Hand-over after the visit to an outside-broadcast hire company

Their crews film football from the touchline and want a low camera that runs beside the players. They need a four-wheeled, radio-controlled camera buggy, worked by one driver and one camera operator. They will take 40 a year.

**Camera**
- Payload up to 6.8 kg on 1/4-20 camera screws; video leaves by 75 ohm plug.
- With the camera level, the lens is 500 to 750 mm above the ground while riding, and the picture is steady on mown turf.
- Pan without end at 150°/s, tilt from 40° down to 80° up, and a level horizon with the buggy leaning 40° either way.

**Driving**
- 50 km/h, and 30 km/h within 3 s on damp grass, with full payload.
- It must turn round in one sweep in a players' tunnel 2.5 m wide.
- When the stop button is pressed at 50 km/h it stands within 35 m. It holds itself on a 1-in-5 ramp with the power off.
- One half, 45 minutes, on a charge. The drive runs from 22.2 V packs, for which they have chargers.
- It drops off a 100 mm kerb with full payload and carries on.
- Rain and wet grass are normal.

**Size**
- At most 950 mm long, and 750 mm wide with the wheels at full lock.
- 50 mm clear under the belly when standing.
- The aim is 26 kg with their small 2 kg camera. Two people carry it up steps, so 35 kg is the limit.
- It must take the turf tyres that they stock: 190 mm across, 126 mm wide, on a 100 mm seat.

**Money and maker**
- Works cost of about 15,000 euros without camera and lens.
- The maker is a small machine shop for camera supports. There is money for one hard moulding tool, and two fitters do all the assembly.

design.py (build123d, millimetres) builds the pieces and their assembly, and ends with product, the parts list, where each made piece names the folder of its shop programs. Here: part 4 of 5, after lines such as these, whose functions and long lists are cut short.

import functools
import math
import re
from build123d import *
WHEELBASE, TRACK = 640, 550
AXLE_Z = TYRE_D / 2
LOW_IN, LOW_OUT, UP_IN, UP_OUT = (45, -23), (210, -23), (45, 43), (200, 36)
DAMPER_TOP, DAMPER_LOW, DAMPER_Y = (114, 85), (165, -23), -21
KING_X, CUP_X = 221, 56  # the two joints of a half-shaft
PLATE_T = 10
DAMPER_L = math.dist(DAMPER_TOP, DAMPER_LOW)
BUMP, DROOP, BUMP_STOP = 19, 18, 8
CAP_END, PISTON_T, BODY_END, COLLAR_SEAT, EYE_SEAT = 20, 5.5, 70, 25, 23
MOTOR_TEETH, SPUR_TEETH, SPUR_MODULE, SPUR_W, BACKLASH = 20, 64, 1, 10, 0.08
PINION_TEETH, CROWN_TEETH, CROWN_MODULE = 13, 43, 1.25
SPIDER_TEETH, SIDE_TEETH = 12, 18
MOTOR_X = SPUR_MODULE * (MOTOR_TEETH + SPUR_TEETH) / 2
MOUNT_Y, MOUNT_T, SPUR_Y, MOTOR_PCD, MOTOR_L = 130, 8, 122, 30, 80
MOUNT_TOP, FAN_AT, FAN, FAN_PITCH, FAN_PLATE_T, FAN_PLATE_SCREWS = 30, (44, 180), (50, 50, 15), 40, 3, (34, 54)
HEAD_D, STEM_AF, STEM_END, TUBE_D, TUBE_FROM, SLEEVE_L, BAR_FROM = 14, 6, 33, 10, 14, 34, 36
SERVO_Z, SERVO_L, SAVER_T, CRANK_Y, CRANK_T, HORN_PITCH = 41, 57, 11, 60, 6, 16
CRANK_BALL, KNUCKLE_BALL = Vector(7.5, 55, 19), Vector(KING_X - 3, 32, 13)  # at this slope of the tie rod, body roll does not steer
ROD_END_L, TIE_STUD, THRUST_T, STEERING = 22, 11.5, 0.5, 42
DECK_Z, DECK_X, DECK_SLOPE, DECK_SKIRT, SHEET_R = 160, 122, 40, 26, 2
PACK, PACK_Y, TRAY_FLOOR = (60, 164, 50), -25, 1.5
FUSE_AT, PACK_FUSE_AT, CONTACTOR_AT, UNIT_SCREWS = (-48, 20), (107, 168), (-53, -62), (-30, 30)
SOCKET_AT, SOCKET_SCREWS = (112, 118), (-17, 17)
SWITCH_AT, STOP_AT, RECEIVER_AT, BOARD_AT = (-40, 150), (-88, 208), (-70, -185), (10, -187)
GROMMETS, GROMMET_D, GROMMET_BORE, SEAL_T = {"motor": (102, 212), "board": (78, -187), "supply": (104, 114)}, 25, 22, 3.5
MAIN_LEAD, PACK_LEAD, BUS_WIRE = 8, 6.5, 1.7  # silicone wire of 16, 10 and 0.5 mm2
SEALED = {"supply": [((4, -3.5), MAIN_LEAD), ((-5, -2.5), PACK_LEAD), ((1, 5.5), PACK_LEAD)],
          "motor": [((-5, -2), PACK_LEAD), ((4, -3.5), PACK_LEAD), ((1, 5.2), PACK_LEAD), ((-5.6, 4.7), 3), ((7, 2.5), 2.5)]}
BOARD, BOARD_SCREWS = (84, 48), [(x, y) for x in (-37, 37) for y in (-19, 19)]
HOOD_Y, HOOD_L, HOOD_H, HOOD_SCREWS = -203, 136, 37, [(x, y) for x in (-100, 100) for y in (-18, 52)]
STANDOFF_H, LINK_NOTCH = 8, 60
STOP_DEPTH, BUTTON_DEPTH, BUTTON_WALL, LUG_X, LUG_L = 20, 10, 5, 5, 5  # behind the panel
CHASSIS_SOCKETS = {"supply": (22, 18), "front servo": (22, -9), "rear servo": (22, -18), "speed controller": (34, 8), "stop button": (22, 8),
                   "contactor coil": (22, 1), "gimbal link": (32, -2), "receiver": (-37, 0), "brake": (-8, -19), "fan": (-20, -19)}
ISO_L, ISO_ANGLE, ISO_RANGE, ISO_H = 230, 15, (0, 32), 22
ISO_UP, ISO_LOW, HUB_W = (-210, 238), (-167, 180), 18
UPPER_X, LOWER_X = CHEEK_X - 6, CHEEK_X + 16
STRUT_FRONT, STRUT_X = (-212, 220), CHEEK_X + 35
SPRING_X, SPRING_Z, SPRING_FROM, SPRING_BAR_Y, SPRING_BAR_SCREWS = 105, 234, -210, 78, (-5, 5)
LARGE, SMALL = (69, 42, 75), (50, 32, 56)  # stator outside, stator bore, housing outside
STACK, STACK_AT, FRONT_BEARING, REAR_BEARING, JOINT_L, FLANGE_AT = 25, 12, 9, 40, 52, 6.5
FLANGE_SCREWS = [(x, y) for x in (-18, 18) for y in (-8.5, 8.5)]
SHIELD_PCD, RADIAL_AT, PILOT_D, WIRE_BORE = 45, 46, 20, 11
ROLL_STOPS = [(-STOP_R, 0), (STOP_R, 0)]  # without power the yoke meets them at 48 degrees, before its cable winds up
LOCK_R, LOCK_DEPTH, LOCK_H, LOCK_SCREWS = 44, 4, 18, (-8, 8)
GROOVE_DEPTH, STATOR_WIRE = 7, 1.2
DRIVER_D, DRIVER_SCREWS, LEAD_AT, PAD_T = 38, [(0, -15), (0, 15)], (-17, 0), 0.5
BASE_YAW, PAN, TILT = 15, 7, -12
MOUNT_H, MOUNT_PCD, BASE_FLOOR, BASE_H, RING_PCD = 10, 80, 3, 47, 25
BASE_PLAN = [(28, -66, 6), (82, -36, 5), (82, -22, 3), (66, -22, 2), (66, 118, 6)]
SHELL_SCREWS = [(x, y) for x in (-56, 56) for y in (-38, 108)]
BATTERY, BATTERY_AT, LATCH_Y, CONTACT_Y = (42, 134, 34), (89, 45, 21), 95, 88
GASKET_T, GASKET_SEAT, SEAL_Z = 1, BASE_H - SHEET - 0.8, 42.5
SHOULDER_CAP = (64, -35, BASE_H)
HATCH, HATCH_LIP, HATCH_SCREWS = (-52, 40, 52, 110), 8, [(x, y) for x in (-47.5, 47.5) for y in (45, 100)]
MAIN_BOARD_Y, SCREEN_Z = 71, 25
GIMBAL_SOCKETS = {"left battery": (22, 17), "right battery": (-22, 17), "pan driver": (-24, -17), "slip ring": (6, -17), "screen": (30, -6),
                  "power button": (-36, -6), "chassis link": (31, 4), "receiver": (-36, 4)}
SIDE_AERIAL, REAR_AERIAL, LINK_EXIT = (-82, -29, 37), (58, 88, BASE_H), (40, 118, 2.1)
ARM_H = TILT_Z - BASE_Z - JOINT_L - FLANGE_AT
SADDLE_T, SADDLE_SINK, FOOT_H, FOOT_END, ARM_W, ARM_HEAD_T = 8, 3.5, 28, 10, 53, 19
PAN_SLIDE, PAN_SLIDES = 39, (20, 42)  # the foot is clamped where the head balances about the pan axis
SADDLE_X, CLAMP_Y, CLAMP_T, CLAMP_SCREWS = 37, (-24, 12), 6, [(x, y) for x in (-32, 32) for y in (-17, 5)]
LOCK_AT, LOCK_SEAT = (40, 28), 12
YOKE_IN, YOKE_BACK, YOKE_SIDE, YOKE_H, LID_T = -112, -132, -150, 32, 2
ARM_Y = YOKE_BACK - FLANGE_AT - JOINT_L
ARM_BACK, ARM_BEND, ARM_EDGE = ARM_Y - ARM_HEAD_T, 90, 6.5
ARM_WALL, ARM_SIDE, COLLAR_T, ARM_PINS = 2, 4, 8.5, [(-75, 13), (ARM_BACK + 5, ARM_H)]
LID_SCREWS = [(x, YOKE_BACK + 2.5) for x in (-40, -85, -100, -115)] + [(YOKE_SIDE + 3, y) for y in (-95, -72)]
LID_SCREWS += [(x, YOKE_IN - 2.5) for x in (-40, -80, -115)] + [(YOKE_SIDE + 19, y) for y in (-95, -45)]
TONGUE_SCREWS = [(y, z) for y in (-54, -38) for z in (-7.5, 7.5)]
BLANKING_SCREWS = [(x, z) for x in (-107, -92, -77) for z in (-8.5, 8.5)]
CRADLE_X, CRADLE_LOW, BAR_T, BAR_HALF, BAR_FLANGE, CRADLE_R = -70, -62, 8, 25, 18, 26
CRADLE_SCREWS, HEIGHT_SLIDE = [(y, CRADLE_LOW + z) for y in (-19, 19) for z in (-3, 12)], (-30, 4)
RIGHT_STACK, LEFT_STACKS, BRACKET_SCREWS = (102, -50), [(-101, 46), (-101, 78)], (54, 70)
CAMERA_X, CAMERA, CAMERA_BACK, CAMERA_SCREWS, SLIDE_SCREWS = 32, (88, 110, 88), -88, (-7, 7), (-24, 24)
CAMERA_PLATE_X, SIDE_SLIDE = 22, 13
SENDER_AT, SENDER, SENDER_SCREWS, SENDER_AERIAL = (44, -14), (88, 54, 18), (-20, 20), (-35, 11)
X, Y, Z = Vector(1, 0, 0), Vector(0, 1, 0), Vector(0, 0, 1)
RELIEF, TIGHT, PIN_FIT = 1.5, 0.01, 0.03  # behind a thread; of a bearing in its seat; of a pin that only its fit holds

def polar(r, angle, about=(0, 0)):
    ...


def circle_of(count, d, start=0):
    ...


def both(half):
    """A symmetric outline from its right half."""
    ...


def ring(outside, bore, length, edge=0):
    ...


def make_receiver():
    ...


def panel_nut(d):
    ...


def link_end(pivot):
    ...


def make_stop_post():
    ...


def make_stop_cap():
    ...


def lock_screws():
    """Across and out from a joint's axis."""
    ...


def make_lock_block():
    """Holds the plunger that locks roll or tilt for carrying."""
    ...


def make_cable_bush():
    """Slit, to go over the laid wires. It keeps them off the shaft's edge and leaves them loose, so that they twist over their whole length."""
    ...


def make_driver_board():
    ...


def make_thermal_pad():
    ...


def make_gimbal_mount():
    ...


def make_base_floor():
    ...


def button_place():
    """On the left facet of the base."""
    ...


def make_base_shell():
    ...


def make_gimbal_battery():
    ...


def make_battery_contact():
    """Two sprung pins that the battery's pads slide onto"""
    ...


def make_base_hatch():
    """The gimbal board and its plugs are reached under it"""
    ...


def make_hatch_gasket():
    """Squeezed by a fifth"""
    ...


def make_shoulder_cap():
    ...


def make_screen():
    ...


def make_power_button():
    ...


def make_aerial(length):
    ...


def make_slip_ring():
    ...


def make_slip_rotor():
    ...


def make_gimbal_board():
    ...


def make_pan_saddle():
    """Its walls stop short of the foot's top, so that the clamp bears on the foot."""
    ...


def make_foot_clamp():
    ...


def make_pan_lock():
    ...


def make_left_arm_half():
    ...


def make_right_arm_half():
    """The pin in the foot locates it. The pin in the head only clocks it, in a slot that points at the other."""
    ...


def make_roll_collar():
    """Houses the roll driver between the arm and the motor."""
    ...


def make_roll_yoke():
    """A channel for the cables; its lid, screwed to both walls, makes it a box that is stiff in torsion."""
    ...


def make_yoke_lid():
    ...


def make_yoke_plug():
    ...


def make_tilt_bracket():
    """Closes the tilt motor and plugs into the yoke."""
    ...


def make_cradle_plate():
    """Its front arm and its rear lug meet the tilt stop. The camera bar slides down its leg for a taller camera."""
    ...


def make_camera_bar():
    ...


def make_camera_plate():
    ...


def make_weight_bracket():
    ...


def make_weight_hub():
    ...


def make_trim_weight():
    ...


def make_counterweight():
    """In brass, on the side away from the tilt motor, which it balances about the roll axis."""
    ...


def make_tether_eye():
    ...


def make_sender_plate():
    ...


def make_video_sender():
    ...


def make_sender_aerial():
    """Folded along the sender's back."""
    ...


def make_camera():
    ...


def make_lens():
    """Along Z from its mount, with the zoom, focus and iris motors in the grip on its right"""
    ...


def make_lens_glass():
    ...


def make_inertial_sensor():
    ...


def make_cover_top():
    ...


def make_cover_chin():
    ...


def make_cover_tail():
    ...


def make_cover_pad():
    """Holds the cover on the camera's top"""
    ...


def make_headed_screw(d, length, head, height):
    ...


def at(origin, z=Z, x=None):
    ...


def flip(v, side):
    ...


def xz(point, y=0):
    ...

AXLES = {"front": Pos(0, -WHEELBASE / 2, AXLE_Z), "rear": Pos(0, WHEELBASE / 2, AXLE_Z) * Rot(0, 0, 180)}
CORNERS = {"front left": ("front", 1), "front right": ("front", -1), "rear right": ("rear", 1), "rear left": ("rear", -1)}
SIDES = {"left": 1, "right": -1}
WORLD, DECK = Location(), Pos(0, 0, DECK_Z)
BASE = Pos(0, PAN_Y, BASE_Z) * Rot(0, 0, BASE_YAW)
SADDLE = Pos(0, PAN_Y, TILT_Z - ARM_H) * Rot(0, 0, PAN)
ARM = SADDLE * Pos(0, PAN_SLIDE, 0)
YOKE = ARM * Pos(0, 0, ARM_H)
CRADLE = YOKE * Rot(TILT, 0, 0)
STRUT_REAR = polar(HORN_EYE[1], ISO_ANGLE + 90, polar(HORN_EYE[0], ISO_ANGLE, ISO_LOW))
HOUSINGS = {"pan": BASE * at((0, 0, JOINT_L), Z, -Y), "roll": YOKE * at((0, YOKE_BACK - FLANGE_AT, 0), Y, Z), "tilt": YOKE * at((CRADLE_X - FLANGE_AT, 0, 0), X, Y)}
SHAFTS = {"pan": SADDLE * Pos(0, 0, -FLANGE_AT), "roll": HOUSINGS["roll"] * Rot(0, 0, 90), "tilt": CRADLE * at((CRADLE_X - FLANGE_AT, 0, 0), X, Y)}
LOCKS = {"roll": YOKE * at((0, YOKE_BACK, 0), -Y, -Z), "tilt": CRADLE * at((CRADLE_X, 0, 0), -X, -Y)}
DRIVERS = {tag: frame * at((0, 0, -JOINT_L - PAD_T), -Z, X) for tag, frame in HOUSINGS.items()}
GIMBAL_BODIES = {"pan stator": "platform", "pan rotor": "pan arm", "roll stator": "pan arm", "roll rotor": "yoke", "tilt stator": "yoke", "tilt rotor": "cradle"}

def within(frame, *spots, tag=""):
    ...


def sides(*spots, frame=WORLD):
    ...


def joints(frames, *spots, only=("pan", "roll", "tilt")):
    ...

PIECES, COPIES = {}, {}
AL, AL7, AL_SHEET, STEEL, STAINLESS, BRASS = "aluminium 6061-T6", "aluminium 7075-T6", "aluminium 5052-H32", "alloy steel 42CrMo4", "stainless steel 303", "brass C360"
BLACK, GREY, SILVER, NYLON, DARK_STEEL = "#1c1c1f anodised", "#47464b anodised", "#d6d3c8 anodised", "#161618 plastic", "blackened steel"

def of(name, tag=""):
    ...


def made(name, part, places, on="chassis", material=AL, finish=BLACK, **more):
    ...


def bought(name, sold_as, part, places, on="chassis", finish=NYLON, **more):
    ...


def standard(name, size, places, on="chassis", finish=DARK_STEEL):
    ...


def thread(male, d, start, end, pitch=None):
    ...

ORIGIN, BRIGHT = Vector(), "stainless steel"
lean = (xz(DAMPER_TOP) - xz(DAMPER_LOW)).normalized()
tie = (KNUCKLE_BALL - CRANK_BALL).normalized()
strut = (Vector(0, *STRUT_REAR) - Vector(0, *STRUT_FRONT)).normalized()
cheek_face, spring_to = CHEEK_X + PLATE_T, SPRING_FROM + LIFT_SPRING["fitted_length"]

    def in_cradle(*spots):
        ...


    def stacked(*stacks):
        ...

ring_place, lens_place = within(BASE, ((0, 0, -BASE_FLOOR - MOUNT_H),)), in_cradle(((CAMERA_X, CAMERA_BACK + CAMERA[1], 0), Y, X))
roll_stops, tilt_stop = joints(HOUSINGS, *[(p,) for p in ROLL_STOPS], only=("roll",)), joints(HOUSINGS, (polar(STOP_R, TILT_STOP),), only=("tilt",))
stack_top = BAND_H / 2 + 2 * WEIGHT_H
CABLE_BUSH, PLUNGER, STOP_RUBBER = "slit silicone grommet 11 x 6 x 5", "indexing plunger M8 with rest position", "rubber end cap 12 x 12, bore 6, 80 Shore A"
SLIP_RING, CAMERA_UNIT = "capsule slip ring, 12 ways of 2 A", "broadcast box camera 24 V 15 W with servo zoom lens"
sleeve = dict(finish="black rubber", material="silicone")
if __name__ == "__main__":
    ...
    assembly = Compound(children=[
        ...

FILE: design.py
        *made("Thermal pad", make_thermal_pad(), joints(HOUSINGS, ((0, 0, -JOINT_L), -Z, X)), "* stator", "silicone", "grey rubber"),  # Thermal pad
        *made("Driver board", make_driver_board(), joints(DRIVERS), "* stator", "FR4", "green"),  # Driver board
        *standard("Driver screw", "ISO4762 M2.5x6", joints(DRIVERS, *[((*p, 1.6),) for p in DRIVER_SCREWS]), "* stator"),  # Driver screw

        *made("Gimbal mount", make_gimbal_mount(), ring_place, "platform"),  # Gimbal mount
        *standard("Pan screw", "ISO4762 M3x20", within(BASE, *[((*p, 3.2 - BASE_FLOOR - MOUNT_H), -Z) for p in circle_of(6, SHIELD_PCD)]), "platform"),  # Pan screw
        *bought("Slip ring", SLIP_RING, make_slip_ring(), ring_place, "platform", grams=16),  # Slip ring
        *bought("Slip rotor", SLIP_RING, make_slip_rotor(), ring_place, "pan arm", "gold", grams=6),  # Slip rotor
        *bought("Rotor sleeve", "silicone sleeve 11 x 7.8 x 8", ring(WIRE_BORE, 7.8, 8, 0.5), joints(SHAFTS, ((0, 0, -REAR_BEARING - 9),), only=("pan",)), "* rotor", **sleeve),  # Rotor sleeve
        *standard("Ring screw", "ISO4762 M3x6", within(BASE, *[((*p, -2 - BASE_FLOOR - MOUNT_H), -Z) for p in circle_of(3, RING_PCD, 30)]), "platform"),  # Ring screw
        *made("Base floor", make_base_floor(), within(BASE, (ORIGIN,)), "platform", AL_SHEET),  # Base floor
        *standard("Base standoff", "STANDOFF M3x8", within(BASE, *[((x, MAIN_BOARD_Y + y, -BASE_FLOOR),) for x, y in BOARD_SCREWS]), "platform", BRIGHT),  # Base standoff
        *made("Gimbal board", make_gimbal_board(), within(BASE, ((0, MAIN_BOARD_Y, STANDOFF_H - BASE_FLOOR),)), "platform", "FR4", "green"),  # Gimbal board
        *standard("Gimbal board screw", "ISO4762 M3x6", within(BASE, *[((x, MAIN_BOARD_Y + y, STANDOFF_H - BASE_FLOOR + 1.6),) for x, y in BOARD_SCREWS]), "platform"),  # Gimbal board screw
        *bought("Head receiver", "radio receiver 2.4 GHz 3.3 V", make_receiver(), within(BASE, ((0, 105.5, 0),)), "platform", grams=15),  # Head receiver
        *made("Base shell", make_base_shell(), within(BASE, (ORIGIN,)), "platform", "PA12", NYLON),  # Base shell
        *standard("Shell insert", "INSERT M3x6", within(BASE, *[(p, -Z) for p in SHELL_SCREWS]), "platform", "brass"),  # Shell insert
        *standard("Shell screw", "ISO7380 M3x8", within(BASE, *[((*p, -BASE_FLOOR), -Z) for p in SHELL_SCREWS]), "platform"),  # Shell screw
        *made("Base hatch", make_base_hatch(), within(BASE, (ORIGIN,)), "platform", AL_SHEET),  # Base hatch
        *made("Hatch gasket", make_hatch_gasket(), within(BASE, ((0, 0, GASKET_SEAT - BASE_H),)), "platform", **sleeve),  # Hatch gasket
        *standard("Pan seal", "ORING 75x2", within(BASE, ((0, 0, SEAL_Z),)), "platform", "black rubber"),  # Pan seal
        *standard("Housing plug", "ISO4026 M5x5", joints(HOUSINGS, *[((*p, 0),) for p in ROLL_STOPS], only=("pan",)), "* stator"),  # Housing plug
        *bought("Shoulder cap", "push-in cap 16 for a hole of 6", make_shoulder_cap(), sides((SHOULDER_CAP,), frame=BASE), "platform", "#c79a4e plastic", material="TPE"),  # Shoulder cap
        *standard("Hatch insert", "INSERT M3x6", within(BASE, *[((*p, GASKET_SEAT),) for p in HATCH_SCREWS]), "platform", "brass"),  # Hatch insert
        *standard("Hatch screw", "ISO7380 M3x8", within(BASE, *[((*p, BASE_H),) for p in HATCH_SCREWS]), "platform"),  # Hatch screw
        *bought("Battery contact", "spring-pin connector, two poles, 10 A", make_battery_contact(), sides(((63, CONTACT_Y, BATTERY_AT[2]), X, Z), frame=BASE), "platform", grams=3),  # Battery contact
        *bought("Screen", "touch screen module 2 inch, 3.3 V", make_screen(), within(BASE, ((0, BASE_PLAN[0][1] + 3, SCREEN_Z), -Y, X)), "platform", "#2c3a48 paint", grams=14),  # Screen
        *bought("Power button", "sealed latching push button 16 mm", make_power_button(), within(BASE, (*button_place(), Z)), "platform", BLACK, grams=10,
                threads=[thread(True, 16, 0, -BUTTON_DEPTH, 1)]),  # Power button
        *bought("Power nut", "panel nut M16 x 1", panel_nut(16), within(BASE * at(*button_place(), Z), ((0, 0, -BUTTON_WALL - 4),)), "platform",
                material="PA6", threads=[thread(False, 16, 0, 4, 1)]),  # Power nut
        *bought("Side aerial", "stub aerial 2.4 GHz, 72 long", make_aerial(72), within(BASE, (SIDE_AERIAL, -X)), "platform", grams=8),  # Side aerial
        *bought("Rear aerial", "stub aerial 2.4 GHz, 18 long", make_aerial(18), within(BASE, (REAR_AERIAL,)), "platform", grams=5),  # Rear aerial
        *bought("Gimbal battery", "lithium-ion battery 22.8 V 4.3 Ah in a keyed hard case, with protection and thermistor", make_gimbal_battery(), sides((BATTERY_AT,), frame=BASE), "platform",
                "#26282a plastic", grams=450),  # Gimbal battery
        *standard("Latch insert", "INSERT M4x5", sides(((BATTERY_AT[0] + BATTERY[0] / 2 + 6.25, LATCH_Y, BATTERY_AT[2]), X), frame=BASE), "platform", "brass"),  # Latch insert
        *bought("Latch screw", "knurled thumb screw M4 x 8", make_headed_screw(4, 8, 14, 4), sides(((BATTERY_AT[0] + BATTERY[0] / 2 + 6.25, LATCH_Y, BATTERY_AT[2]), X), frame=BASE),
                "platform", "#7a2418 anodised", material=AL, threads=[thread(True, 4, 0, -8)]),  # Latch screw

        *made("Pan saddle", make_pan_saddle(), within(SADDLE, (ORIGIN,)), "pan arm"),  # Pan saddle
        *bought("Cable bush", CABLE_BUSH, make_cable_bush(), joints(SHAFTS, ((0, 0, 2),)), "* rotor", **sleeve),  # Cable bush
        *standard("Saddle screw", "ISO7380 M4x10", within(SADDLE, *[((*p, SADDLE_T - SADDLE_SINK),) for p in FLANGE_SCREWS]), "pan arm"),  # Saddle screw
        *bought("Pan lock", PLUNGER, make_pan_lock(), within(SADDLE, ((*LOCK_AT, LOCK_SEAT),)), "pan arm", grams=12, threads=[thread(True, 8, 0, -11)]),  # Pan lock
        *made("Left arm half", make_left_arm_half(), within(ARM, (ORIGIN,)), "pan arm"),  # Left arm half
        *made("Right arm half", make_right_arm_half(), within(ARM, (ORIGIN,)), "pan arm"),  # Right arm half
        *standard("Arm pin", "ISO2338 3x10", within(ARM, *[((-5, *p), X) for p in ARM_PINS]), "pan arm", "steel"),  # Arm pin
        *made("Roll collar", make_roll_collar(), within(YOKE, ((0, ARM_Y - COLLAR_T, 0), Y, X)), "pan arm"),  # Roll collar
        *made("Foot clamp", make_foot_clamp(), within(SADDLE, ((0, 0, SADDLE_T + FOOT_H),)), "pan arm", AL7),  # Foot clamp
        *standard("Foot screw", "ISO4762 M4x16", within(SADDLE, *[((*p, SADDLE_T + FOOT_H + CLAMP_T),) for p in CLAMP_SCREWS]), "pan arm"),  # Foot screw
        *standard("Roll screw", "ISO10642 M3x25", within(YOKE, *[(xz(p, ARM_BACK), -Y) for p in circle_of(6, SHIELD_PCD)]), "pan arm", BRIGHT),  # Roll screw
        *made("Stop post", make_stop_post(), roll_stops + tilt_stop, "* stator", STAINLESS, BRIGHT, threads=[thread(True, 5, -RELIEF, -7)]),  # Stop post
        *bought("Roll stop", STOP_RUBBER, make_stop_cap(), roll_stops, "* stator", "black rubber", material="rubber NBR"),  # Roll stop
        *bought("Tilt stop", STOP_RUBBER, make_stop_cap(), tilt_stop, "* stator", "black rubber", material="rubber NBR"),  # Tilt stop
        *made("Lock block", make_lock_block(), joints(LOCKS, only=LOCKS), "* rotor"),  # Lock block
        *standard("Lock screw", "ISO4762 M3x20", joints(LOCKS, *[((*p, LOCK_H - 3),) for p in lock_screws()], only=LOCKS), "* rotor"),  # Lock screw
        *bought("Axis lock", PLUNGER, make_pan_lock(), joints(LOCKS, ((0, -LOCK_R - LOCK_SEAT, FLANGE_AT + LOCK_DEPTH), -Y), only=LOCKS), "* rotor", grams=12,
                threads=[thread(True, 8, 0, -11)]),  # Axis lock
        *made("Roll yoke", make_roll_yoke(), within(YOKE, (ORIGIN,)), "yoke"),  # Roll yoke
        *standard("Yoke screw", "ISO4762 M4x20", within(YOKE, *[(xz(p, YOKE_IN - 5.5), Y) for p in FLANGE_SCREWS]), "yoke"),  # Yoke screw
        *standard("Blanking screw", "ISO7380 M3x5", within(YOKE, *[(xz(p, YOKE_BACK), -Y) for p in BLANKING_SCREWS]), "yoke"),  # Blanking screw
        *bought("Yoke plug", "blanking plug for a hole of 11", make_yoke_plug(), within(YOKE, ((26, (YOKE_IN + YOKE_BACK) / 2, 0), X), ((0, YOKE_IN, 0), Y)), "yoke", **sleeve),  # Yoke plug
        *made("Yoke lid", make_yoke_lid(), within(YOKE, ((0, 0, YOKE_H / 2 - LID_T),)), "yoke", AL_SHEET),  # Yoke lid
        *standard("Lid screw", "ISO7380 M2.5x8", within(YOKE, *[((*p, YOKE_H / 2),) for p in LID_SCREWS]), "yoke", BRIGHT),  # Lid screw
        *made("Tilt bracket", make_tilt_bracket(), within(YOKE, (ORIGIN,)), "yoke", AL7),  # Tilt bracket
        *standard("Tongue screw", "ISO10642 M4x12", within(YOKE, *[((YOKE_SIDE, *p), -X) for p in TONGUE_SCREWS]), "yoke"),  # Tongue screw
        *standard("Tilt screw", "ISO10642 M3x25", within(YOKE, *[((YOKE_SIDE + 6, *p), -X) for p in circle_of(6, SHIELD_PCD, 30)]), "yoke"),  # Tilt screw

        *made("Cradle plate", make_cradle_plate(), in_cradle((ORIGIN,)), "cradle", AL7),  # Cradle plate
        *standard("Cradle screw", "ISO4762 M4x10", in_cradle(*[((CRADLE_X + 4.5, *p), X) for p in FLANGE_SCREWS]), "cradle"),  # Cradle screw
        *made("Camera bar", make_camera_bar(), in_cradle(((0, 0, CRADLE_LOW),)), "cradle", AL7),  # Camera bar
        *standard("Bar washer", "ISO7089 M5", in_cradle(*[((CRADLE_X, *p), -X) for p in CRADLE_SCREWS]), "cradle"),  # Bar washer
        *standard("Bar screw", "ISO4762 M5x20", in_cradle(*[((CRADLE_X - 1, *p), -X) for p in CRADLE_SCREWS]), "cradle"),  # Bar screw
        *made("Camera plate", make_camera_plate(), in_cradle(((CAMERA_PLATE_X, 0, CRADLE_LOW),)), "cradle"),  # Camera plate
        *standard("Slide screw", "ISO7380 M6x16", in_cradle(*[((CAMERA_PLATE_X + x, 0, CRADLE_LOW - BAR_T), -Z) for x in SLIDE_SCREWS]), "cradle"),  # Slide screw
        *bought("Camera screw", "camera screw 1/4-20 x 14", make_headed_screw(6.35, 14, 9.5, 6), in_cradle(*[((CAMERA_X, y, CRADLE_LOW + 10), -Z) for y in CAMERA_SCREWS]),
                "cradle", BRIGHT, material=STAINLESS, threads=[thread(True, 6.35, 0, -14, 1.27)]),  # Camera screw
        *bought("Camera", CAMERA_UNIT, make_camera(), in_cradle(((CAMERA_X, 0, 0),)), "cradle", grams=1600,
                threads=[thread(False, 6.35, (0, y, -CAMERA[2] / 2), (0, y, 7 - CAMERA[2] / 2), 1.27) for y in CAMERA_SCREWS]),  # Camera
        *bought("Lens", CAMERA_UNIT, make_lens(), lens_place, "cradle", grams=450),  # Lens
        *bought("Lens glass", CAMERA_UNIT, make_lens_glass(), lens_place, "cradle", "#1d3340 paint", material="glass"),  # Lens glass
        *bought("Inertial sensor", "inertial sensor module, CAN, 24 V", make_inertial_sensor(), in_cradle(((-32, 0, CRADLE_LOW),)), "cradle", grams=8),  # Inertial sensor
        *made("Weight bracket", make_weight_bracket(), in_cradle((ORIGIN,)), "cradle"),  # Weight bracket
        *standard("Bracket screw", "ISO10642 M4x16", in_cradle(*[((CRADLE_X + PLATE_T, y, 0), X) for y in BRACKET_SCREWS]), "cradle"),  # Bracket screw
        *made("Weight hub", make_weight_hub(), in_cradle((RIGHT_STACK,)), "cradle"),  # Weight hub
        *made("Trim weight", make_trim_weight(), stacked(*LEFT_STACKS), "cradle", finish="#dcb27c anodised"),  # Trim weight
        *made("Counterweight", make_counterweight(), stacked(RIGHT_STACK), "cradle", BRASS, "brass"),  # Counterweight
        *standard("Weight screw", "ISO4762 M6x55", in_cradle(*[((*p, way.Z * (stack_top - 6)), way) for p in LEFT_STACKS for way in (Z, -Z)]), "cradle"),  # Weight screw
        *standard("Stack screw", "ISO4762 M6x65", in_cradle(((*RIGHT_STACK, CRADLE_LOW - BAR_T), -Z), ((*RIGHT_STACK, stack_top + 3),)), "cradle"),  # Stack screw
        *bought("Tether eye", "eye bolt M4", make_tether_eye(), in_cradle(((RIGHT_STACK[0] + 14, RIGHT_STACK[1], -5), X, Z)), "cradle", BRIGHT,
                material=STAINLESS, threads=[thread(True, 4, 0, -5)]),  # Tether eye
        *made("Sender plate", make_sender_plate(), in_cradle(((0, 0, stack_top),)), "cradle", AL_SHEET),  # Sender plate
        *bought("Video sender", "video transmitter 5.8 GHz 24 V 6 W", make_video_sender(), in_cradle(((*SENDER_AT, stack_top + 3),)), "cradle", GREY, grams=170,
                threads=[thread(False, 3, (x, 0, 0), (x, 0, 6)) for x in SENDER_SCREWS]),  # Video sender
        *bought("Sender aerial", "push-on elbow aerial 5.8 GHz", make_sender_aerial(), within(CRADLE * Pos(*SENDER_AT, stack_top + 3), (xz(SENDER_AERIAL, -SENDER[1] / 2), -Y, X)),
                "cradle", "nickel", grams=8),  # Sender aerial
        *standard("Sender screw", "ISO10642 M3x8", in_cradle(*[((SENDER_AT[0] + x, SENDER_AT[1], stack_top), -Z) for x in SENDER_SCREWS]), "cradle"),  # Sender screw
        *made("Cover pad", make_cover_pad(), in_cradle(((CAMERA_X, -36, CAMERA[2] / 2),)), "cradle", "felt", "black felt"),  # Cover pad
        *made("Cover top", make_cover_top(), in_cradle((ORIGIN,)), "cradle", "fabric", "#141317 fabric"),  # Cover top
        *made("Cover chin", make_cover_chin(), in_cradle((ORIGIN,)), "cradle", "fabric", "#141317 fabric"),  # Cover chin
        *made("Cover tail", make_cover_tail(), in_cradle((ORIGIN,)), "cradle", "fabric", "#141317 fabric"),  # Cover tail
    ])

    def one(name, tag="", k=0):
        return of(name, tag)[k]

    def point(frame, p):
        return (frame * Pos(p)).position

    def heading(frame, v):
        return point(frame, v) - frame.position

    def joined(first, second, how):
        """Each copy of the first piece with the nearest copy of the second on its body."""
        def nearest(a):
            return min((b for b in of(second) if COPIES[b][3] == COPIES[a][3]), key=lambda b: (COPIES[b][2].position - COPIES[a][2].position).length)
        return [[a, nearest(a), how] for a in (of(first) if isinstance(first, str) else first)]

    def joint(name, on, moves, where, axis, kind="hinge", **more):
        return {"name": name, "type": kind, "on": on, "moves": moves, "at": Vector(where), "axis": axis, **more}

    def couple(follows, drive, ratio, *between):
        return {"follows": follows, "drive": drive, "ratio": ratio, "between": between}

    def arm_angle(shorter):
        """How far the lower arm rises when the damper is so much shorter."""
        arm, tower = math.dist(LOW_IN, DAMPER_LOW), math.dist(LOW_IN, DAMPER_TOP)
        rest, moved = (math.acos((arm ** 2 + tower ** 2 - length ** 2) / (2 * arm * tower)) for length in (DAMPER_L, DAMPER_L - shorter))
        return round(math.degrees(rest - moved), 2)

    # Mechanism
    hinges = [joint("centre shaft", "chassis", "centre shaft", (0, 0, AXLE_Z), Y), joint("motor", "chassis", "motor", (MOTOR_X, MOUNT_Y, AXLE_Z), Y)]
    couples = [couple("centre shaft", "motor", -MOTOR_TEETH / SPUR_TEETH, "Spur gear-1", "Motor pinion-1")]
    loops, stops, springs = [], [], []
    for axle, frame in AXLES.items():
        near, far = (c for c in CORNERS if c.startswith(axle))
        hinges += [joint(f"{axle} steering", "chassis", f"{axle} crank", point(frame, (0, CRANK_Y, SERVO_Z)), heading(frame, Y), range=[-STEERING, STEERING]),
                   joint(f"{axle} differential", "chassis", f"{axle} differential", frame.position, X),
                   *[joint(f"{axle} {spider}", f"{axle} differential", f"{axle} {spider}", frame.position, way) for spider, way in (("upper spider", Z), ("lower spider", -Z))]]
        hand = round(heading(frame, X).X)
        couples += [couple(f"{axle} differential", "centre shaft", -PINION_TEETH / CROWN_TEETH, one("Crown wheel", axle), one("Bevel pinion", axle)),
                    *[couple(f"{axle} {spider}", f"{near} cup", -hand * SIDE_TEETH / SPIDER_TEETH, one("Spider gear", axle, k), one("Side gear", near))
                      for k, spider in enumerate(("upper spider", "lower spider"))],
                    couple(f"{far} cup", f"{axle} upper spider", hand * SPIDER_TEETH / SIDE_TEETH, one("Side gear", far), one("Spider gear", axle))]
    for c, (axle, side) in CORNERS.items():
        def here(p):
            return point(AXLES[axle], flip(p, side))

        def along(v):
            return heading(AXLES[axle], flip(v, side))

        lift, top, king, cup = along(Y) * -side, xz(DAMPER_TOP, DAMPER_Y), here((KING_X, 0, 0)), here((CUP_X, 0, 0))
        hinges += [joint(f"{c} suspension", "chassis", f"{c} lower arm", here(xz(LOW_IN)), lift, range=[arm_angle(-DROOP), arm_angle(BUMP)]),
                   joint(f"{c} upper arm", "chassis", f"{c} upper arm", here(xz(UP_IN)), lift),
                   joint(f"{c} carrier", f"{c} lower arm", f"{c} carrier", here(xz(LOW_OUT)), lift),
                   joint(f"{c} kingpin", f"{c} carrier", f"{c} knuckle", king, Z),
                   joint(f"{c} wheel", f"{c} knuckle", f"{c} wheel", here((TRACK / 2, 0, 0)), X),
                   joint(f"{c} damper", "chassis", f"{c} damper", here(top), lift),
                   joint(f"{c} damper rod", f"{c} damper", f"{c} damper rod", here(top - lean * BODY_END), along(lean), "slide", range=[-DROOP, BUMP]),
                   joint(f"{c} tie rod", f"{axle} crank", f"{c} tie rod", here(CRANK_BALL), along(tie), "ball"),
                   joint(f"{c} cup", f"{axle} differential", f"{c} cup", cup, X),
                   joint(f"{c} inner pin", f"{c} cup", f"{c} inner barrel", cup, Z),
                   joint(f"{c} inner barrel", f"{c} inner barrel", f"{c} inner head", cup, Y),
                   joint(f"{c} plunge", f"{c} inner head", f"{c} half-shaft", here((CUP_X + STEM_END - 10, 0, 0)), along(X), "slide"),
                   joint(f"{c} outer barrel", f"{c} half-shaft", f"{c} outer barrel", king, Y)]
        loops += [{"between": [f"{c} upper arm", f"{c} carrier"], "at": here(xz(UP_OUT)), "axis": Y},
                  {"between": [f"{c} damper rod", f"{c} lower arm"], "at": here(xz(DAMPER_LOW, DAMPER_Y)), "axis": Y},
                  {"between": [f"{c} tie rod", f"{c} knuckle"], "at": here(KNUCKLE_BALL), "axis": Z, "type": "ball"},
                  *[{"between": [f"{c} outer barrel", f"{c} wheel"], "at": king + Z * end, "axis": Z} for end in (8.5, -8.5)]]
        stops += [{"joint": f"{c} suspension", "at": arm_angle(stroke), "between": [one("Damper piston", c), one(end, c)]} for stroke, end in ((BUMP, "Damper cap"), (-DROOP, "Damper body"))]
        springs += [{"copy": one("Wheel spring", c), "from": [f"{c} damper", here(top - lean * COLLAR_SEAT)], "to": [f"{c} damper rod", here(top - lean * (DAMPER_L - EYE_SEAT))]}]
    swing = [angle - ISO_ANGLE for angle in ISO_RANGE]
    hinges += [joint("isolator", "chassis", "upper links", (0, *ISO_UP), X, range=swing), joint("platform", "upper links", "platform", (0, *link_end(ISO_UP)), X)]
    hinges += [joint("strut", "chassis", "strut", (STRUT_X, *STRUT_FRONT), X), joint("strut rod", "strut", "strut rod", (STRUT_X, *STRUT_REAR), strut, "slide")]
    loops += [{"between": ["strut rod", "left lower link"], "at": (STRUT_X, *STRUT_REAR), "axis": X}]
    for s, side in SIDES.items():
        hinges += [joint(f"{s} lower link", "chassis", f"{s} lower link", (side * LOWER_X, *ISO_LOW), X)]
        loops += [{"between": [f"{s} lower link", "platform"], "at": (side * LOWER_X, *link_end(ISO_LOW)), "axis": X}]
        stops += [{"joint": "isolator", "at": angle, "between": [one("Isolator link", s, 1), one("Buffer", s, k)]} for k, angle in enumerate(swing)]
        springs += [{"copy": one("Lift spring", s), "from": ["chassis", (side * SPRING_X, SPRING_FROM, SPRING_Z)], "to": ["platform", (side * SPRING_X, spring_to, SPRING_Z)]}]
    hinges += [joint("pan", "platform", "pan arm", SADDLE.position, Z),
               joint("camera roll", "pan arm", "yoke", HOUSINGS["roll"].position, heading(YOKE, Y), range=[-45, 45]),
               joint("tilt", "yoke", "cradle", HOUSINGS["tilt"].position, heading(YOKE, X), range=[-45 - TILT, 90 - TILT])]

    # Order of assembly
    def put(what, tag="", way=Z, travel=30, own=True):
        """One step for each copy; it comes along its own axis 'way', or along that way of the vehicle."""
        return [{"put": [c], "from": heading(COPIES[c][2], way) if own else way, "travel": travel} for c in (of(what, tag) if isinstance(what, str) else what)]

    def drop(what, tag="", travel=60):
        return put(what, tag, Z, travel, False)

    def together(copies, way=Z, travel=30):
        return [{"put": list(copies), "from": heading(COPIES[copies[0]][2], way), "travel": travel}]

    def bearings(name, tag="", way=Z, travel=30, pick=slice(None)):
        return [step for pair in list(zip(of(f"{name} outer", tag), of(f"{name} inner", tag)))[pick] for step in together(pair, way, travel)]

    def group(name, way, travel, first, *steps):
        return [{"group": name, "steps": [{"put": [first]}, *[step for some in steps for step in some]]}, {"put": [f"@{name}"], "from": way, "travel": travel}]

    def corner_steps(c):
        axle, side = CORNERS[c]
        out, up = (heading(AXLES[axle], flip(v, side)) for v in (X, lean))
        heads, barrels, pins = (of(name, c) for name in ("Ball head", "Joint barrel", "Cross pin"))
        inner = [*group(f"{c} inner joint", out, 20, heads[0], put(barrels[:1])), *put(pins[:1], travel=22)]
        shaft = group(f"{c} drive shaft", -out, 80, one("Half shaft", c), put("Shaft sleeve", c, -Z), put(heads[1:], way=-Z), put(barrels[1:]), put("Stub axle", c), put(pins[1:]))
        hub = group(f"{c} hub", out, 60, one("Knuckle", c), bearings("Hub bearing", c, pick=slice(1)), put("Hub spacer", c), bearings("Hub bearing", c, pick=slice(1, 2)),
                    put("Hub circlip", c), shaft, put("Thrust washer", c), put("Hub carrier", c, -X, 200), put("Kingpin bush", c), put("Kingpin screw", c),
                    put("Wheel hexagon", c, Z, 40), put("Hexagon pin", c))
        damper = group(f"{c} coil-over", up, 40, one("Damper body", c), put("Rod seal", c, -Z), put("Rod guide", c, -Z), put("Spring collar", c),
                       group(f"{c} piston", up, 110, one("Damper rod", c), put("Damper piston", c)), put("Cap seal", c), put("Damper cap", c),
                       put("Bump stop", c, -Z), put("Wheel spring", c, -Z, 90), put("Damper eye", c, -Z))
        return [*inner, *put("Lower arm", c, X), *put("Upper arm", c, X), *put("Hinge bolt", c, Z, 100), *hub, *put("Lower pivot", c, Z, 55), *put("Upper pivot", c),
                *damper, *put("Eye bolt", c), *drop("Damper spacer", c), *put("Damper bolt", c, Z, 45), *put("Damper nut", c)]

    def axle_steps(a, way):
        right, back = heading(AXLES[a], X), heading(AXLES[a], Y)
        near, far = (c for c in CORNERS if c.startswith(a))
        crown = group(f"{a} crown", right, 30, one("Crown wheel", a), bearings("Case bearing", a, pick=slice(1)), put("Drive cup", near),
                      [{"put": of("Gear pin", near), "path": [Z * 10.5, right * -20]}], put("Side gear", near, -Z))
        differential = group(f"{a} gear set", right, 100, one("Differential case", a), bearings("Case bearing", a, pick=slice(1, 2)),
                             put("Spider seat", a), put("Drive cup", far), put("Gear shim", a), put("Gear pin", far),
                             put("Side gear", far, -Z), put("Spider gear", a, right, own=False), put("Spider pin", a, Z, 40), crown, put("Crown screw", a), put("Grease plug", a))
        pinion = group(f"{a} pinion", back, 30, one("Pinion plate", a), bearings("Pinion bearing", a, -Z), put("Pinion spacer", a, -Z),
                       bearings("Head bearing", a, -Z), put("Bevel pinion", a, -Z, 45), put("Coupling", a), put(of("Coupling screw", a)[:1]))
        tower = group(f"{a} tower", -back, 30, one("Tower", a), put("Bumper post", a, -Y), put("Post screw", a))
        return group(f"{a} axle", way, 60, one("Axle case", a), differential, put("Case cover", a, X, 60), put("Cover screw", a), pinion, put("Plate screw", a),
                     tower, put("Tower screw", a), corner_steps(near), corner_steps(far))

    def bulkhead_steps(a):
        rods = [group(f"{c} track rod", heading(AXLES[a], -Y), 30, one("Tie rod", c), together([one("Rod end", c), one("Rod ball", a, k)], -X),
                      together([one("Rod end", c, 1), one("Rod ball", c)], -X)) for k, c in enumerate(c for c in CORNERS if c.startswith(a))]
        return group(f"{a} bulkhead", Z, 150, one("Bulkhead", a), together([one("Servo", a), one("Servo horn", a)], -Y, 70), put("Servo screw", a),
                     put("Servo saver", a, -Y), put("Saver screw", a), put("Steering crank", a, -Y), put("Crank screw", a), *rods, put("Crank ball screw", a))

    def wheel_steps(c):
        out = heading(COPIES[one("Rim", c)][2], Z)
        return [*group(f"{c} road wheel", out, 90, one("Rim", c), group(f"{c} tyre", -out, 130, one("Tyre", c), put("Tyre foam", c, Z, 130))),
                *put("Wheel washer", c, Z, 70), *put("Wheel nut", c, Z, 70), *put("Wheel disc", c)]

    def link_steps(s, k, way):
        return group(f"{s} link {k + 1}", way * SIDES[s], 20, one("Isolator link", s, k), bearings("Pivot bearing", s, pick=slice(4 * k, 4 * k + 4, 2)),
                     put(of("Pivot spacer", s)[2 * k:2 * k + 2], way=-Z), bearings("Pivot bearing", s, pick=slice(4 * k + 1, 4 * k + 4, 2)))

    def motor_steps(j, size, way):
        axis = heading(HOUSINGS[j], Z)
        return group(f"{j} motor", axis * way, 40, one(f"{size} housing", j), bearings("Output bearing", j, -Z, 60), put(f"{size} stator", j, -Z, 60), put("Joint shaft", j, Z, 60),
                     put(f"{size} rotor", j, -Z, 60), group(f"{j} shield", -axis, 30, one(f"{size} shield", j), bearings("Tail bearing", j), put("Lead sleeve", j)),
                     put("Shield screw", j), put("Shaft nut", j, -Z), put("Encoder ring", j, -Z), put("Thermal pad", j), put("Driver board", j), put("Driver screw", j))

    floor = of("Floor screw")
    drive_steps = group("centre drive", Y, 30, "Motor mount-1", bearings("Shaft bearing", way=-Z, pick=slice(1)), together(["Drive motor-1", "Drive rotor-1"], Z, 50), put("Motor screw"),
                        put("Centre shaft", way=-X, travel=140), put("Spur gear", travel=400), put("Spur screw"), put("Motor pinion"), put("Pinion screw"),
                        group("brake", -Y, 180, "Brake mount-1", bearings("Shaft bearing", way=-Z, pick=slice(1, 2)), together(["Brake-1", "Brake disc-1"]), put("Brake screw", travel=40)),
                        put("Disc screw"), put("Fan plate"), put("Fan plate screw"), put("Motor fan"), put("Fan screw"))
    deck_steps = group("deck", Z, 60, "Deck-1", put("Deck standoff", way=-Z), put("Grommet"), put("Supply seal"), put("Motor seal"),
                       drop("Main switch"), put("Switch nut", way=-Z, travel=40), drop("Stop button"),
                       put("Button nut", way=-Z, travel=40), drop("Speed controller"), put("Controller screw"), drop("Chassis board"), put("Chassis board screw"), drop("Drive receiver"))
    shell_steps = group("shell", Z, 80, "Base shell-1", put("Shell insert"), put("Latch insert"), put("Hatch insert"), put("Battery contact", way=-Z), put("Screen"),
                        put("Power button"), put("Power nut", way=-Z), put("Side aerial"), put("Rear aerial"), put("Shoulder cap"), put("Pan seal", way=-Z))
    base_steps = group("gimbal base", Z, 60, "Base floor-1", put("Base standoff", way=-Z), motor_steps("pan", "Large", 1), put("Housing plug"), put("Gimbal mount", way=-Z), put("Pan screw"),
                       put("Rotor sleeve", way=-Z), together(["Slip ring-1", "Slip rotor-1"], -Z), put("Ring screw"), drop("Gimbal board"), put("Gimbal board screw"), drop("Head receiver"),
                       shell_steps, put("Shell screw"), drop("Hatch gasket"), drop("Base hatch"), put("Hatch screw"),
                       group("top plate", -Z, 40, "Top plate-1", put("Bobbin", way=-Z), put(of("Bobbin screw")[4:])), put("Mount screw"))
    tilt_steps = group("tilt unit", heading(YOKE, Y), 50, "Tilt bracket-1", motor_steps("tilt", "Small", 1), put("Tilt screw"))
    order = [{"put": ["Chassis plate-1"]}, *axle_steps("front", Z), *put(floor[:4]), *drive_steps, *put(floor[16:]), *axle_steps("rear", Y), *put(floor[8:12]),
             *put(of("Coupling screw")[1::2]), *drop("Shaft guard"), *put("Guard screw"),
             *bulkhead_steps("front"), *bulkhead_steps("rear"), *put(floor[4:8] + floor[12:16]), *put("Knuckle ball screw"),
             *drop("Axle stay"), *put("Stay screw"), *[{"put": [one("Pack socket", s), one("Pack plug", s)], "from": Z, "travel": 110} for s in SIDES],
             *[step for unit in ("Pack tray", "Gear cover", "Pack fuse", "Fuse holder", "Contactor") for step in drop(unit, travel=110)], *put("Tray screw"),
             *put("Left rail", way=X), *put("Right rail", way=-X), *put("Rail screw"), *put("Accessory bar", way=X), *put("Accessory screw"),
             *put("Cushion bracket", way=X), *put("Cushion screw"), *put("Cushion"),
             *deck_steps, *put("Deck screw"), *drop("Hood"), *put("Hood screw"), *put("Bumper"), *put("Bumper screw"),
             *group("isolator frame", Z, 80, "Sloping panel-1", *[link_steps(s, 0, X) for s in SIDES], put("Panel screw"),
                    *[put(cheek, s, X * side) for cheek in ("Front cheek", "Rear cheek") for s, side in SIDES.items()], put(of("Front pivot")[::2] + of("Rear pivot")[::2], travel=40),
                    put("Platform", way=-Z, travel=70), put("Spring bar", way=Y), put("Platform screw"),
                    group("cross member", -Y, 40, "Cross member-1", put("Spring anchor"), put("Nose bracket", way=-Y), put("Nose screw"), put("Tip screw")), put("Cross screw"),
                    put("Tension screw", travel=60), put("Tension nut", travel=50), put("Spring tensioner", way=-Z), put("Lift spring", way=-Z, travel=60, own=False),
                    *[link_steps(s, 1, X) for s in SIDES], put(of("Front pivot")[1::2] + of("Rear pivot")[1::2], travel=40), put("Buffer"), put("Buffer screw"),
                    put("Strut post"), put("Strut horn"), put("Horn screw"), together(["Strut body-1", "Strut rod-1"], X), put("Strut bolt", travel=45)),
             *put("Cheek screw"), *base_steps, *put(of("Bobbin screw")[:4], travel=60),
             *drop("Pan saddle"), *put("Saddle screw"), *put("Pan lock", travel=40), *put("Cable bush", "pan"),
             *group("arm", Z, 60, "Left arm half-1", put("Arm pin", way=-Z), put("Right arm half", way=-X)), *drop("Foot clamp"), *put("Foot screw"),
             *put("Roll collar"), *motor_steps("roll", "Large", 1), *put("Roll screw"), *put("Cable bush", "roll"),
             *put("Roll yoke", way=Y), *put("Yoke screw"), *tilt_steps, *put("Tongue screw"), *put("Cable bush", "tilt"), *drop("Yoke lid"), *put("Lid screw"),
             *put("Stop post"), *put("Roll stop"), *put("Tilt stop"), *put("Yoke plug"), *put("Blanking screw"),
             *put("Cradle plate", way=X), *put("Cradle screw"), *put("Weight bracket", way=Y), *put("Bracket screw"), *put("Trim weight"), *put("Weight screw", travel=60),
             *put("Camera bar", way=-Z), *put("Bar washer"), *put("Bar screw"), *put("Inertial sensor"),
             *put("Lock block"), *put("Lock screw"), *put("Axis lock"),
             *group("camera", heading(CRADLE, Z), 120, "Camera plate-1", together(["Camera-1", "Lens-1", "Lens glass-1"]), put("Camera screw"), put("Cover pad")), *put("Slide screw"),
             *put("Cover top", travel=100), *put("Cover chin", way=-Z, travel=80), *put("Cover tail", way=-Z, travel=70),
             *group("right stack", heading(CRADLE, X), 60, "Weight hub-1", put("Tether eye"), put("Counterweight")), *put(["Stack screw-1"], travel=70),
             *group("sender", heading(CRADLE, Z), 30, "Sender plate-1", put("Video sender"), put("Sender screw"), put("Sender aerial")), *put(["Stack screw-2"], travel=70),
             *put("Gimbal battery", way=Y, travel=150), *put("Latch screw"), *[step for s, side in SIDES.items() for step in put("Drive pack", s, X * side, 80)],
             *[step for k, (s, side) in enumerate(SIDES.items()) for step in group(f"{s} door", X * side, 30, one("Side door", k=k), put("Door pad", s))], *put("Door screw"),
             *[step for c in CORNERS for step in wheel_steps(c)]]

    # Rails
    #   drive: two packs, charged as a pair, each by 10 mm2 through its own 60 A fuse; then 22.2 V 85 A (150 A for seconds) by 16 mm2 through main switch,
    #   100 A fuse and contactor to the speed controller
    #   control: through the 7.5 A fuse to the chassis board, 22.2 V 4.3 A; it feeds servos, contactor, brake and fan, and makes 3.3 V for itself and the receiver
    #   gimbal: two batteries, charged as a pair, through their fuses and a transistor, 22.8 V (26.1 full) 10 A. The bus is four loose wires of 0.5 mm2 (supply and CAN):
    #   through a 5 A fuse to the pan driver, and through a 6.3 A fuse and the slip ring (five ways a pole) to roll driver, tilt driver, camera, inertial sensor and sender
    # Drivers and inputs
    #   drive motor: speed controller, three blue phase leads of 10 mm2; its Hall sensors: sensor lead; its fan and the brake's coil: outputs of the chassis board
    #   servos and speed controller: pulse outputs of the chassis board; receivers: serial inputs of their boards
    #   stop button: opens the contactor, lets the brake close, and cuts the servos and, by the link cable, the gimbal; all stay off until the driver arms them again
    #   radio lost: the speed controller stays fed and brakes to a stand, and then the brake closes
    #   pan, roll and tilt motors: a driver board each, by the stator's three wires; it carries the encoder and limits the winding to 5.5 A; roll and tilt share 5 A of the bus
    def run(body, frame, *points):
        return [(body, point(frame, p)) for p in points]

    def lead(d, finish, stations, bend=6):
        """A cable through the stations, with a bend of so many diameters at each."""
        legs = [b[1] - a[1] for a, b in zip(stations, stations[1:])]
        turns = [0, *[math.tan(math.radians(a.get_angle(b)) / 2) for a, b in zip(legs, legs[1:])], 0]
        radii = [min(bend * d, leg.length / (a + b + 0.001)) for leg, a, b in zip(legs, turns, turns[1:])]
        through = [[*stations[0], legs[0].normalized()]]
        for k, (body, p) in enumerate(stations[1:-1], 1):
            reach = turns[k] * min(radii[k - 1:k + 1])
            through += [[body, p + way * reach * side, way] for way, side in ((legs[k - 1].normalized(), -1), (legs[k].normalized(), 1))]
        through.append([*stations[-1], legs[-1].normalized()])
        return {"d": d, "finish": finish, "through": [*[a for a, b in zip(through, through[1:]) if (b[1] - a[1]).length > 0.5], through[-1]]}

    def twin(d, stations, pitch=2):
        """Two cores side by side, from pins 1 and 2 of a plug."""
        return [lead(d, colour, [(body, p + X * (pin * pitch if k < 2 else (pin - 0.5) * d)) for k, (body, p) in enumerate(stations)]) for pin, colour in enumerate((RED, SHEATH))]

    def bus(stations):
        """Four loose wires, two by two."""
        half = BUS_WIRE / 2
        return [lead(BUS_WIRE, colour, [(body, p + heading(YOKE, (u * half, v * half, u * v * half))) for body, p in stations], 3.2)
                for colour, (u, v) in zip(BUS_COLOURS, ((1, 1), (1, -1), (-1, 1), (-1, -1)))]

    def stator_wires(j, size):
        way = [(-size[1] / 2 - 4, 0.6 - REAR_BEARING), (-size[1] / 2 - 4, -2.2 - REAR_BEARING), (LEAD_AT[0], -4.7 - REAR_BEARING), (LEAD_AT[0], -JOINT_L - 2.5)]
        return [lead(STATOR_WIRE, SHEATH, run(GIMBAL_BODIES[f"{j} stator"], HOUSINGS[j], *[(x + u, v, z) for x, z in way]), 3.2) for u, v in circle_of(3, 1.4)]

    def to_button(stations, frame, depth, pitch=2):
        """Two single wires, from pins 1 and 2 of a plug to a button's lugs."""
        (body, plug), *rest = stations
        return [lead(1, colour, [(body, plug + X * pitch * (side > 0)), *[(body, p + X + Vector(1, 0, 0.6) * side) for _, p in rest], *run(body, frame, (side * LUG_X, 0, -depth - LUG_L))])
                for side, colour in ((-1, RED), (1, SHEATH))]

    def in_tub(*points):
        return run("chassis", WORLD, *points)

    def in_base(*points):
        return run("platform", BASE, *points)

    def sealed(grommet, k, *heights):
        """Through its own hole in a seal of the deck."""
        return in_tub(*[Vector(*GROMMETS[grommet], z) + Vector(SEALED[grommet][k][0]) for z in heights])

    def off_board(socket):
        x, y = (a + b for a, b in zip(BOARD_AT, CHASSIS_SOCKETS[socket]))
        return in_tub((x, y, DECK_Z + 8.5), (x, y, DECK_Z + HOOD_H - 7))

    def from_chassis_board(socket, angle, low):
        """Down through the grommet under the hood, beside the other cables."""
        return off_board(socket) + in_tub(*[(*polar(7, angle, GROMMETS["board"]), z) for z in (DECK_Z + HOOD_H - 7, low)])

    def from_gimbal_board(socket, top):
        x, y = GIMBAL_SOCKETS[socket]
        return in_base((x, MAIN_BOARD_Y + y, 7), (x, MAIN_BOARD_Y + y, top))

    def from_driver(j):
        """From the driver's outlet into the hollow shaft."""
        return run(GIMBAL_BODIES[f"{j} stator"], DRIVERS[j], (11, 0, 3.4), (0, 0, 4.8), (0, 0, -8))

    RED, BLUE, SHEATH = "#b3261e rubber", "#2f8fd8 rubber", "black rubber"
    BUS_COLOURS = (RED, SHEATH, BLUE, "#e0b422 rubber")
    servo_end = WHEELBASE / 2 - CRANK_Y - CRANK_T - SAVER_T - SERVO_L
    pack_end, plug_end, socket_end = PACK_Y + PACK[1] / 2, SOCKET_AT[1] - 24, SOCKET_AT[1] + 10
    bend_centre = (ARM_BACK + 9 + ARM_BEND, 23 + ARM_BEND)
    lower_link = Pos(LOWER_X, *ISO_LOW) * Rot(ISO_ANGLE, 0, 0)
    cables = [
        *[lead(PACK_LEAD, colour, in_tub((side * (SOCKET_AT[0] + x), pack_end, 70), (side * (SOCKET_AT[0] + x), plug_end, 68))) for side in (1, -1) for x, colour in ((-5, RED), (5, SHEATH))],
        *[lead(PACK_LEAD, RED, in_tub((x, socket_end, 70.5), (x, y - 22, 70.5))) for x, y in both([PACK_FUSE_AT])],  # packs to their fuses
        lead(PACK_LEAD, RED, in_tub((107, 156, 76), (107, 156, 142), (20, 143, 146), (-29, 148, 140))),  # on to the main switch
        lead(PACK_LEAD, RED, in_tub((-107, 156, 76), (-107, 156, 138), (-51, 150, 138))),
        lead(MAIN_LEAD, RED, in_tub((-40, 139, 137), (-46, 36, 137), (-46, 36, 84))),  # main switch to fuse
        lead(MAIN_LEAD, RED, in_tub((-52, -4, 76), (-52, -39, 76))),  # fuse to contactor
        lead(MAIN_LEAD, RED, in_tub((-50, -52, 104), (-50, -52, 132), (60, 50, 130)) + sealed("supply", 0, 130, 186) + in_tub((84, 139, 186)), 3.05),  # on to the controller
        lead(PACK_LEAD, SHEATH, in_tub((76, 139, 184)) + sealed("supply", 1, 184, 134)
             + in_tub((60, 88, 138), (-40, 88, 147), (-124, 96, 134), (-126, 152, 130), (-126, 152, 68), (-117, socket_end, 68)), 3.2),  # returns
        lead(PACK_LEAD, SHEATH, in_tub((92, 139, 184)) + sealed("supply", 2, 184, 134) + in_tub((126, 158, 134), (126, 158, 68), (117, socket_end, 68)), 3.2),
        *[lead(PACK_LEAD, BLUE, in_tub((60 + 9 * k, 197, 176), (66 + 9 * k, 260, 174), (126 + 7 * k, 268, 216 - 8 * k)) + sealed("motor", k, 216 - 8 * k, 103 - 8 * k)
               + in_tub((69.5, 212, 103 - 8 * k)), 4) for k in range(3)],  # phases
        lead(3, SHEATH, in_tub((86, 197, 182)) + sealed("motor", 3, 182, 126) + in_tub((80, 228, 116), (56, 229, 106), (54, 218, 104)), 4),  # Hall sensors
        twin(2, from_chassis_board("supply", 130, 140) + in_tub((20, -120, 140), (-20, -70, 130), (-22, -30, 76), (-38, -4, 76)), 4)[0],
        twin(2, from_chassis_board("supply", 130, 140) + in_tub((66, -100, 126), (66, 60, 120), (118, 122, 98), (118, 122, 74)), 4)[1],
        lead(3, SHEATH, from_chassis_board("front servo", 180, 136) + in_tub((68, -160, 136), (36, -160, 136), (36, -servo_end, 136))),
        lead(3, SHEATH, from_chassis_board("rear servo", 225, 128) + in_tub((60, -120, 140), (4, 0, 154), (4, 130, 154), (-6, 168, 140), (-6, servo_end, 140))),
        lead(2.5, SHEATH, from_chassis_board("speed controller", 30, 146) + in_tub((84, 60, 150), (88, 130, 152), (110, 180, 150)) + sealed("motor", 4, 146, 176) + in_tub((110, 184, 176), (97, 182, 176)), 4),
        *to_button(from_chassis_board("stop button", 80, 144) + in_tub((20, -100, 150), (-84, 0, 152), (-100, 150, 146), (-92, 190, 126), (*STOP_AT, 122)), DECK * Pos(*STOP_AT), STOP_DEPTH, 2.5),
        *twin(1.6, from_chassis_board("contactor coil", 270, 136) + in_tub((40, -140, 140), (-62, -76, 132), (-62, -76, 104))),
        *twin(1.6, from_chassis_board("brake", 310, 124) + in_tub((60, -112, 116), (31, -111, 109)), 2.5),
        *twin(1, from_chassis_board("fan", 350, 142) + in_tub((50, 0, 146), (44, 120, 138), (44, FAN_AT[1] - FAN[1] / 2, 136)), 2.5),
        lead(2.5, SHEATH, off_board("receiver") + in_tub((-58, -185, DECK_Z + HOOD_H - 7), (-58, -185, DECK_Z + 11))),  # three cores
        lead(4, SHEATH, off_board("gimbal link") + in_tub((LINK_NOTCH, -164, DECK_Z + HOOD_H - 7), (LINK_NOTCH, -156, DECK_Z + 2.3), (LINK_NOTCH, -112, DECK_Z + 2.3), (120, -100, DECK_Z + 5))
             + run("left lower link", lower_link, (-12, 70, -20), (-16, 120, -14), (-18, 160, -14))
             + run("platform", WORLD, (144, 40, 214), (144, 98, 214), (140, 116, 280), (88, 174, 312)) + in_base((LINK_EXIT[0], 148, LINK_EXIT[2]), (LINK_EXIT[0], 100, LINK_EXIT[2]), (LINK_EXIT[0], 100, 29))
             + from_gimbal_board("chassis link", 29)[::-1], 3.2),  # four cores
        *[lead(3.5, SHEATH, from_gimbal_board(f"{s} battery", 22) + in_base((side * 42, CONTACT_Y, BATTERY_AT[2]), (side * 61, CONTACT_Y, BATTERY_AT[2]))) for s, side in SIDES.items()],
        lead(2.5, SHEATH, from_gimbal_board("screen", 26) + in_base((48, 30, 26), (48, -34, 26), (8, -48, SCREEN_Z), (4, BASE_PLAN[0][1] + 3, SCREEN_Z))),
        *to_button(from_gimbal_board("power button", 25) + in_base((-50, 28, 25), (-48, -12, 25), (-35, -32, 25)), BASE * at(*button_place(), Z), BUTTON_DEPTH),
        lead(2.5, SHEATH, from_gimbal_board("receiver", 30) + in_base((-10, 102, 30), (-10, 102, 11))),  # three cores
        lead(1.5, SHEATH, in_base((-14, 108, 11), (-14, 108, 37), (-54, 60, 37), (-56, -29, 37), (SIDE_AERIAL[0] + 8, *SIDE_AERIAL[1:]))),  # aerials
        lead(1.5, SHEATH, in_base((14, 106, 11), (14, 106, 27), (*REAR_AERIAL[:2], 27), (*REAR_AERIAL[:2], BASE_H - 8))),
        *bus(from_gimbal_board("pan driver", 26) + in_base((-2, 42, 26), (-2, 42, -4.5), (0, 15, -4.5)) + run("platform", DRIVERS["pan"], (-9, -7, 3.4))),
        *bus(from_gimbal_board("slip ring", 30) + in_base((6, 41, 30), (6, 41, -52), (0, 0, -52), (0, 0, -39))),
        *bus(run("pan arm", BASE, (0, 0, 11)) + run("pan arm", ARM, (0, -PAN_SLIDE, 23), *[(0, *polar(ARM_BEND, -angle, bend_centre)) for angle in (90, 112, 135, 158, 180)],
                                                    (0, -200, ARM_H - 60), (0, ARM_Y - 5.6, ARM_H - 44), (0, ARM_Y - 5.6, ARM_H - 15))
             + run("pan arm", DRIVERS["roll"], (-9, -7, 3.4))),
        *bus(from_driver("roll") + run("yoke", YOKE, (0, -122, 0), (-126, -122, 0), (-139, -109, 0), (-139, -60, 0), (-137, -16, 0)) + run("yoke", DRIVERS["tilt"], (-9, -6, 3.4))),
        *bus(from_driver("tilt") + run("cradle", CRADLE, (-62.5, 0, 0), (-62.5, 0, -34), (CAMERA_X - CAMERA[0] / 2, 0, -34))),
        *stator_wires("pan", LARGE), *stator_wires("roll", LARGE), *stator_wires("tilt", SMALL),
        lead(2, SHEATH, run("cradle", CRADLE, (-40, 8, CRADLE_LOW + 8), (-40, 8, -33), (CAMERA_X - CAMERA[0] / 2, 8, -33))),  # inertial sensor
        lead(4.5, SHEATH, run("cradle", CRADLE, (100, -2, 76), (146, 4, 78), (148, 16, 24), (112, 14, -33), (CAMERA_X + CAMERA[0] / 2, 12, -33))),  # video
        lead(3.5, SHEATH, run("cradle", CRADLE, (-5, -14, 74), (-40, -18, 72), (-63, -46, 42), (-61, -48, -16), (-57, -18, -37), (CAMERA_X - CAMERA[0] / 2, -18, -33)))]  # sender's supply

    def scene(seconds, move):
        return {"move": {**move, **{f"{c} suspension": 0 for c in CORNERS}}, "seconds": seconds}

    lap = 360 * SPUR_TEETH / MOTOR_TEETH * CROWN_TEETH / PINION_TEETH  # of the motor, for one turn of the wheels

    product = {
        "name": "Radio-controlled camera buggy",
        "yearly": 40,
        "pieces": PIECES,
        "bodies": {body: [copy for copy, entry in COPIES.items() if entry[3] == body] for body in dict.fromkeys(entry[3] for entry in COPIES.values())},
        # Gear, hexagon and arm pins are m6 in H7, a light press, and are shut in at both ends.
        # Screws into metal are set with medium threadlocker, and the inserts are knurled and heat-set
        "joins": [*joined("Spider seat", "Differential case", "press"), *joined("Spider seat", "Spider pin", "press"),
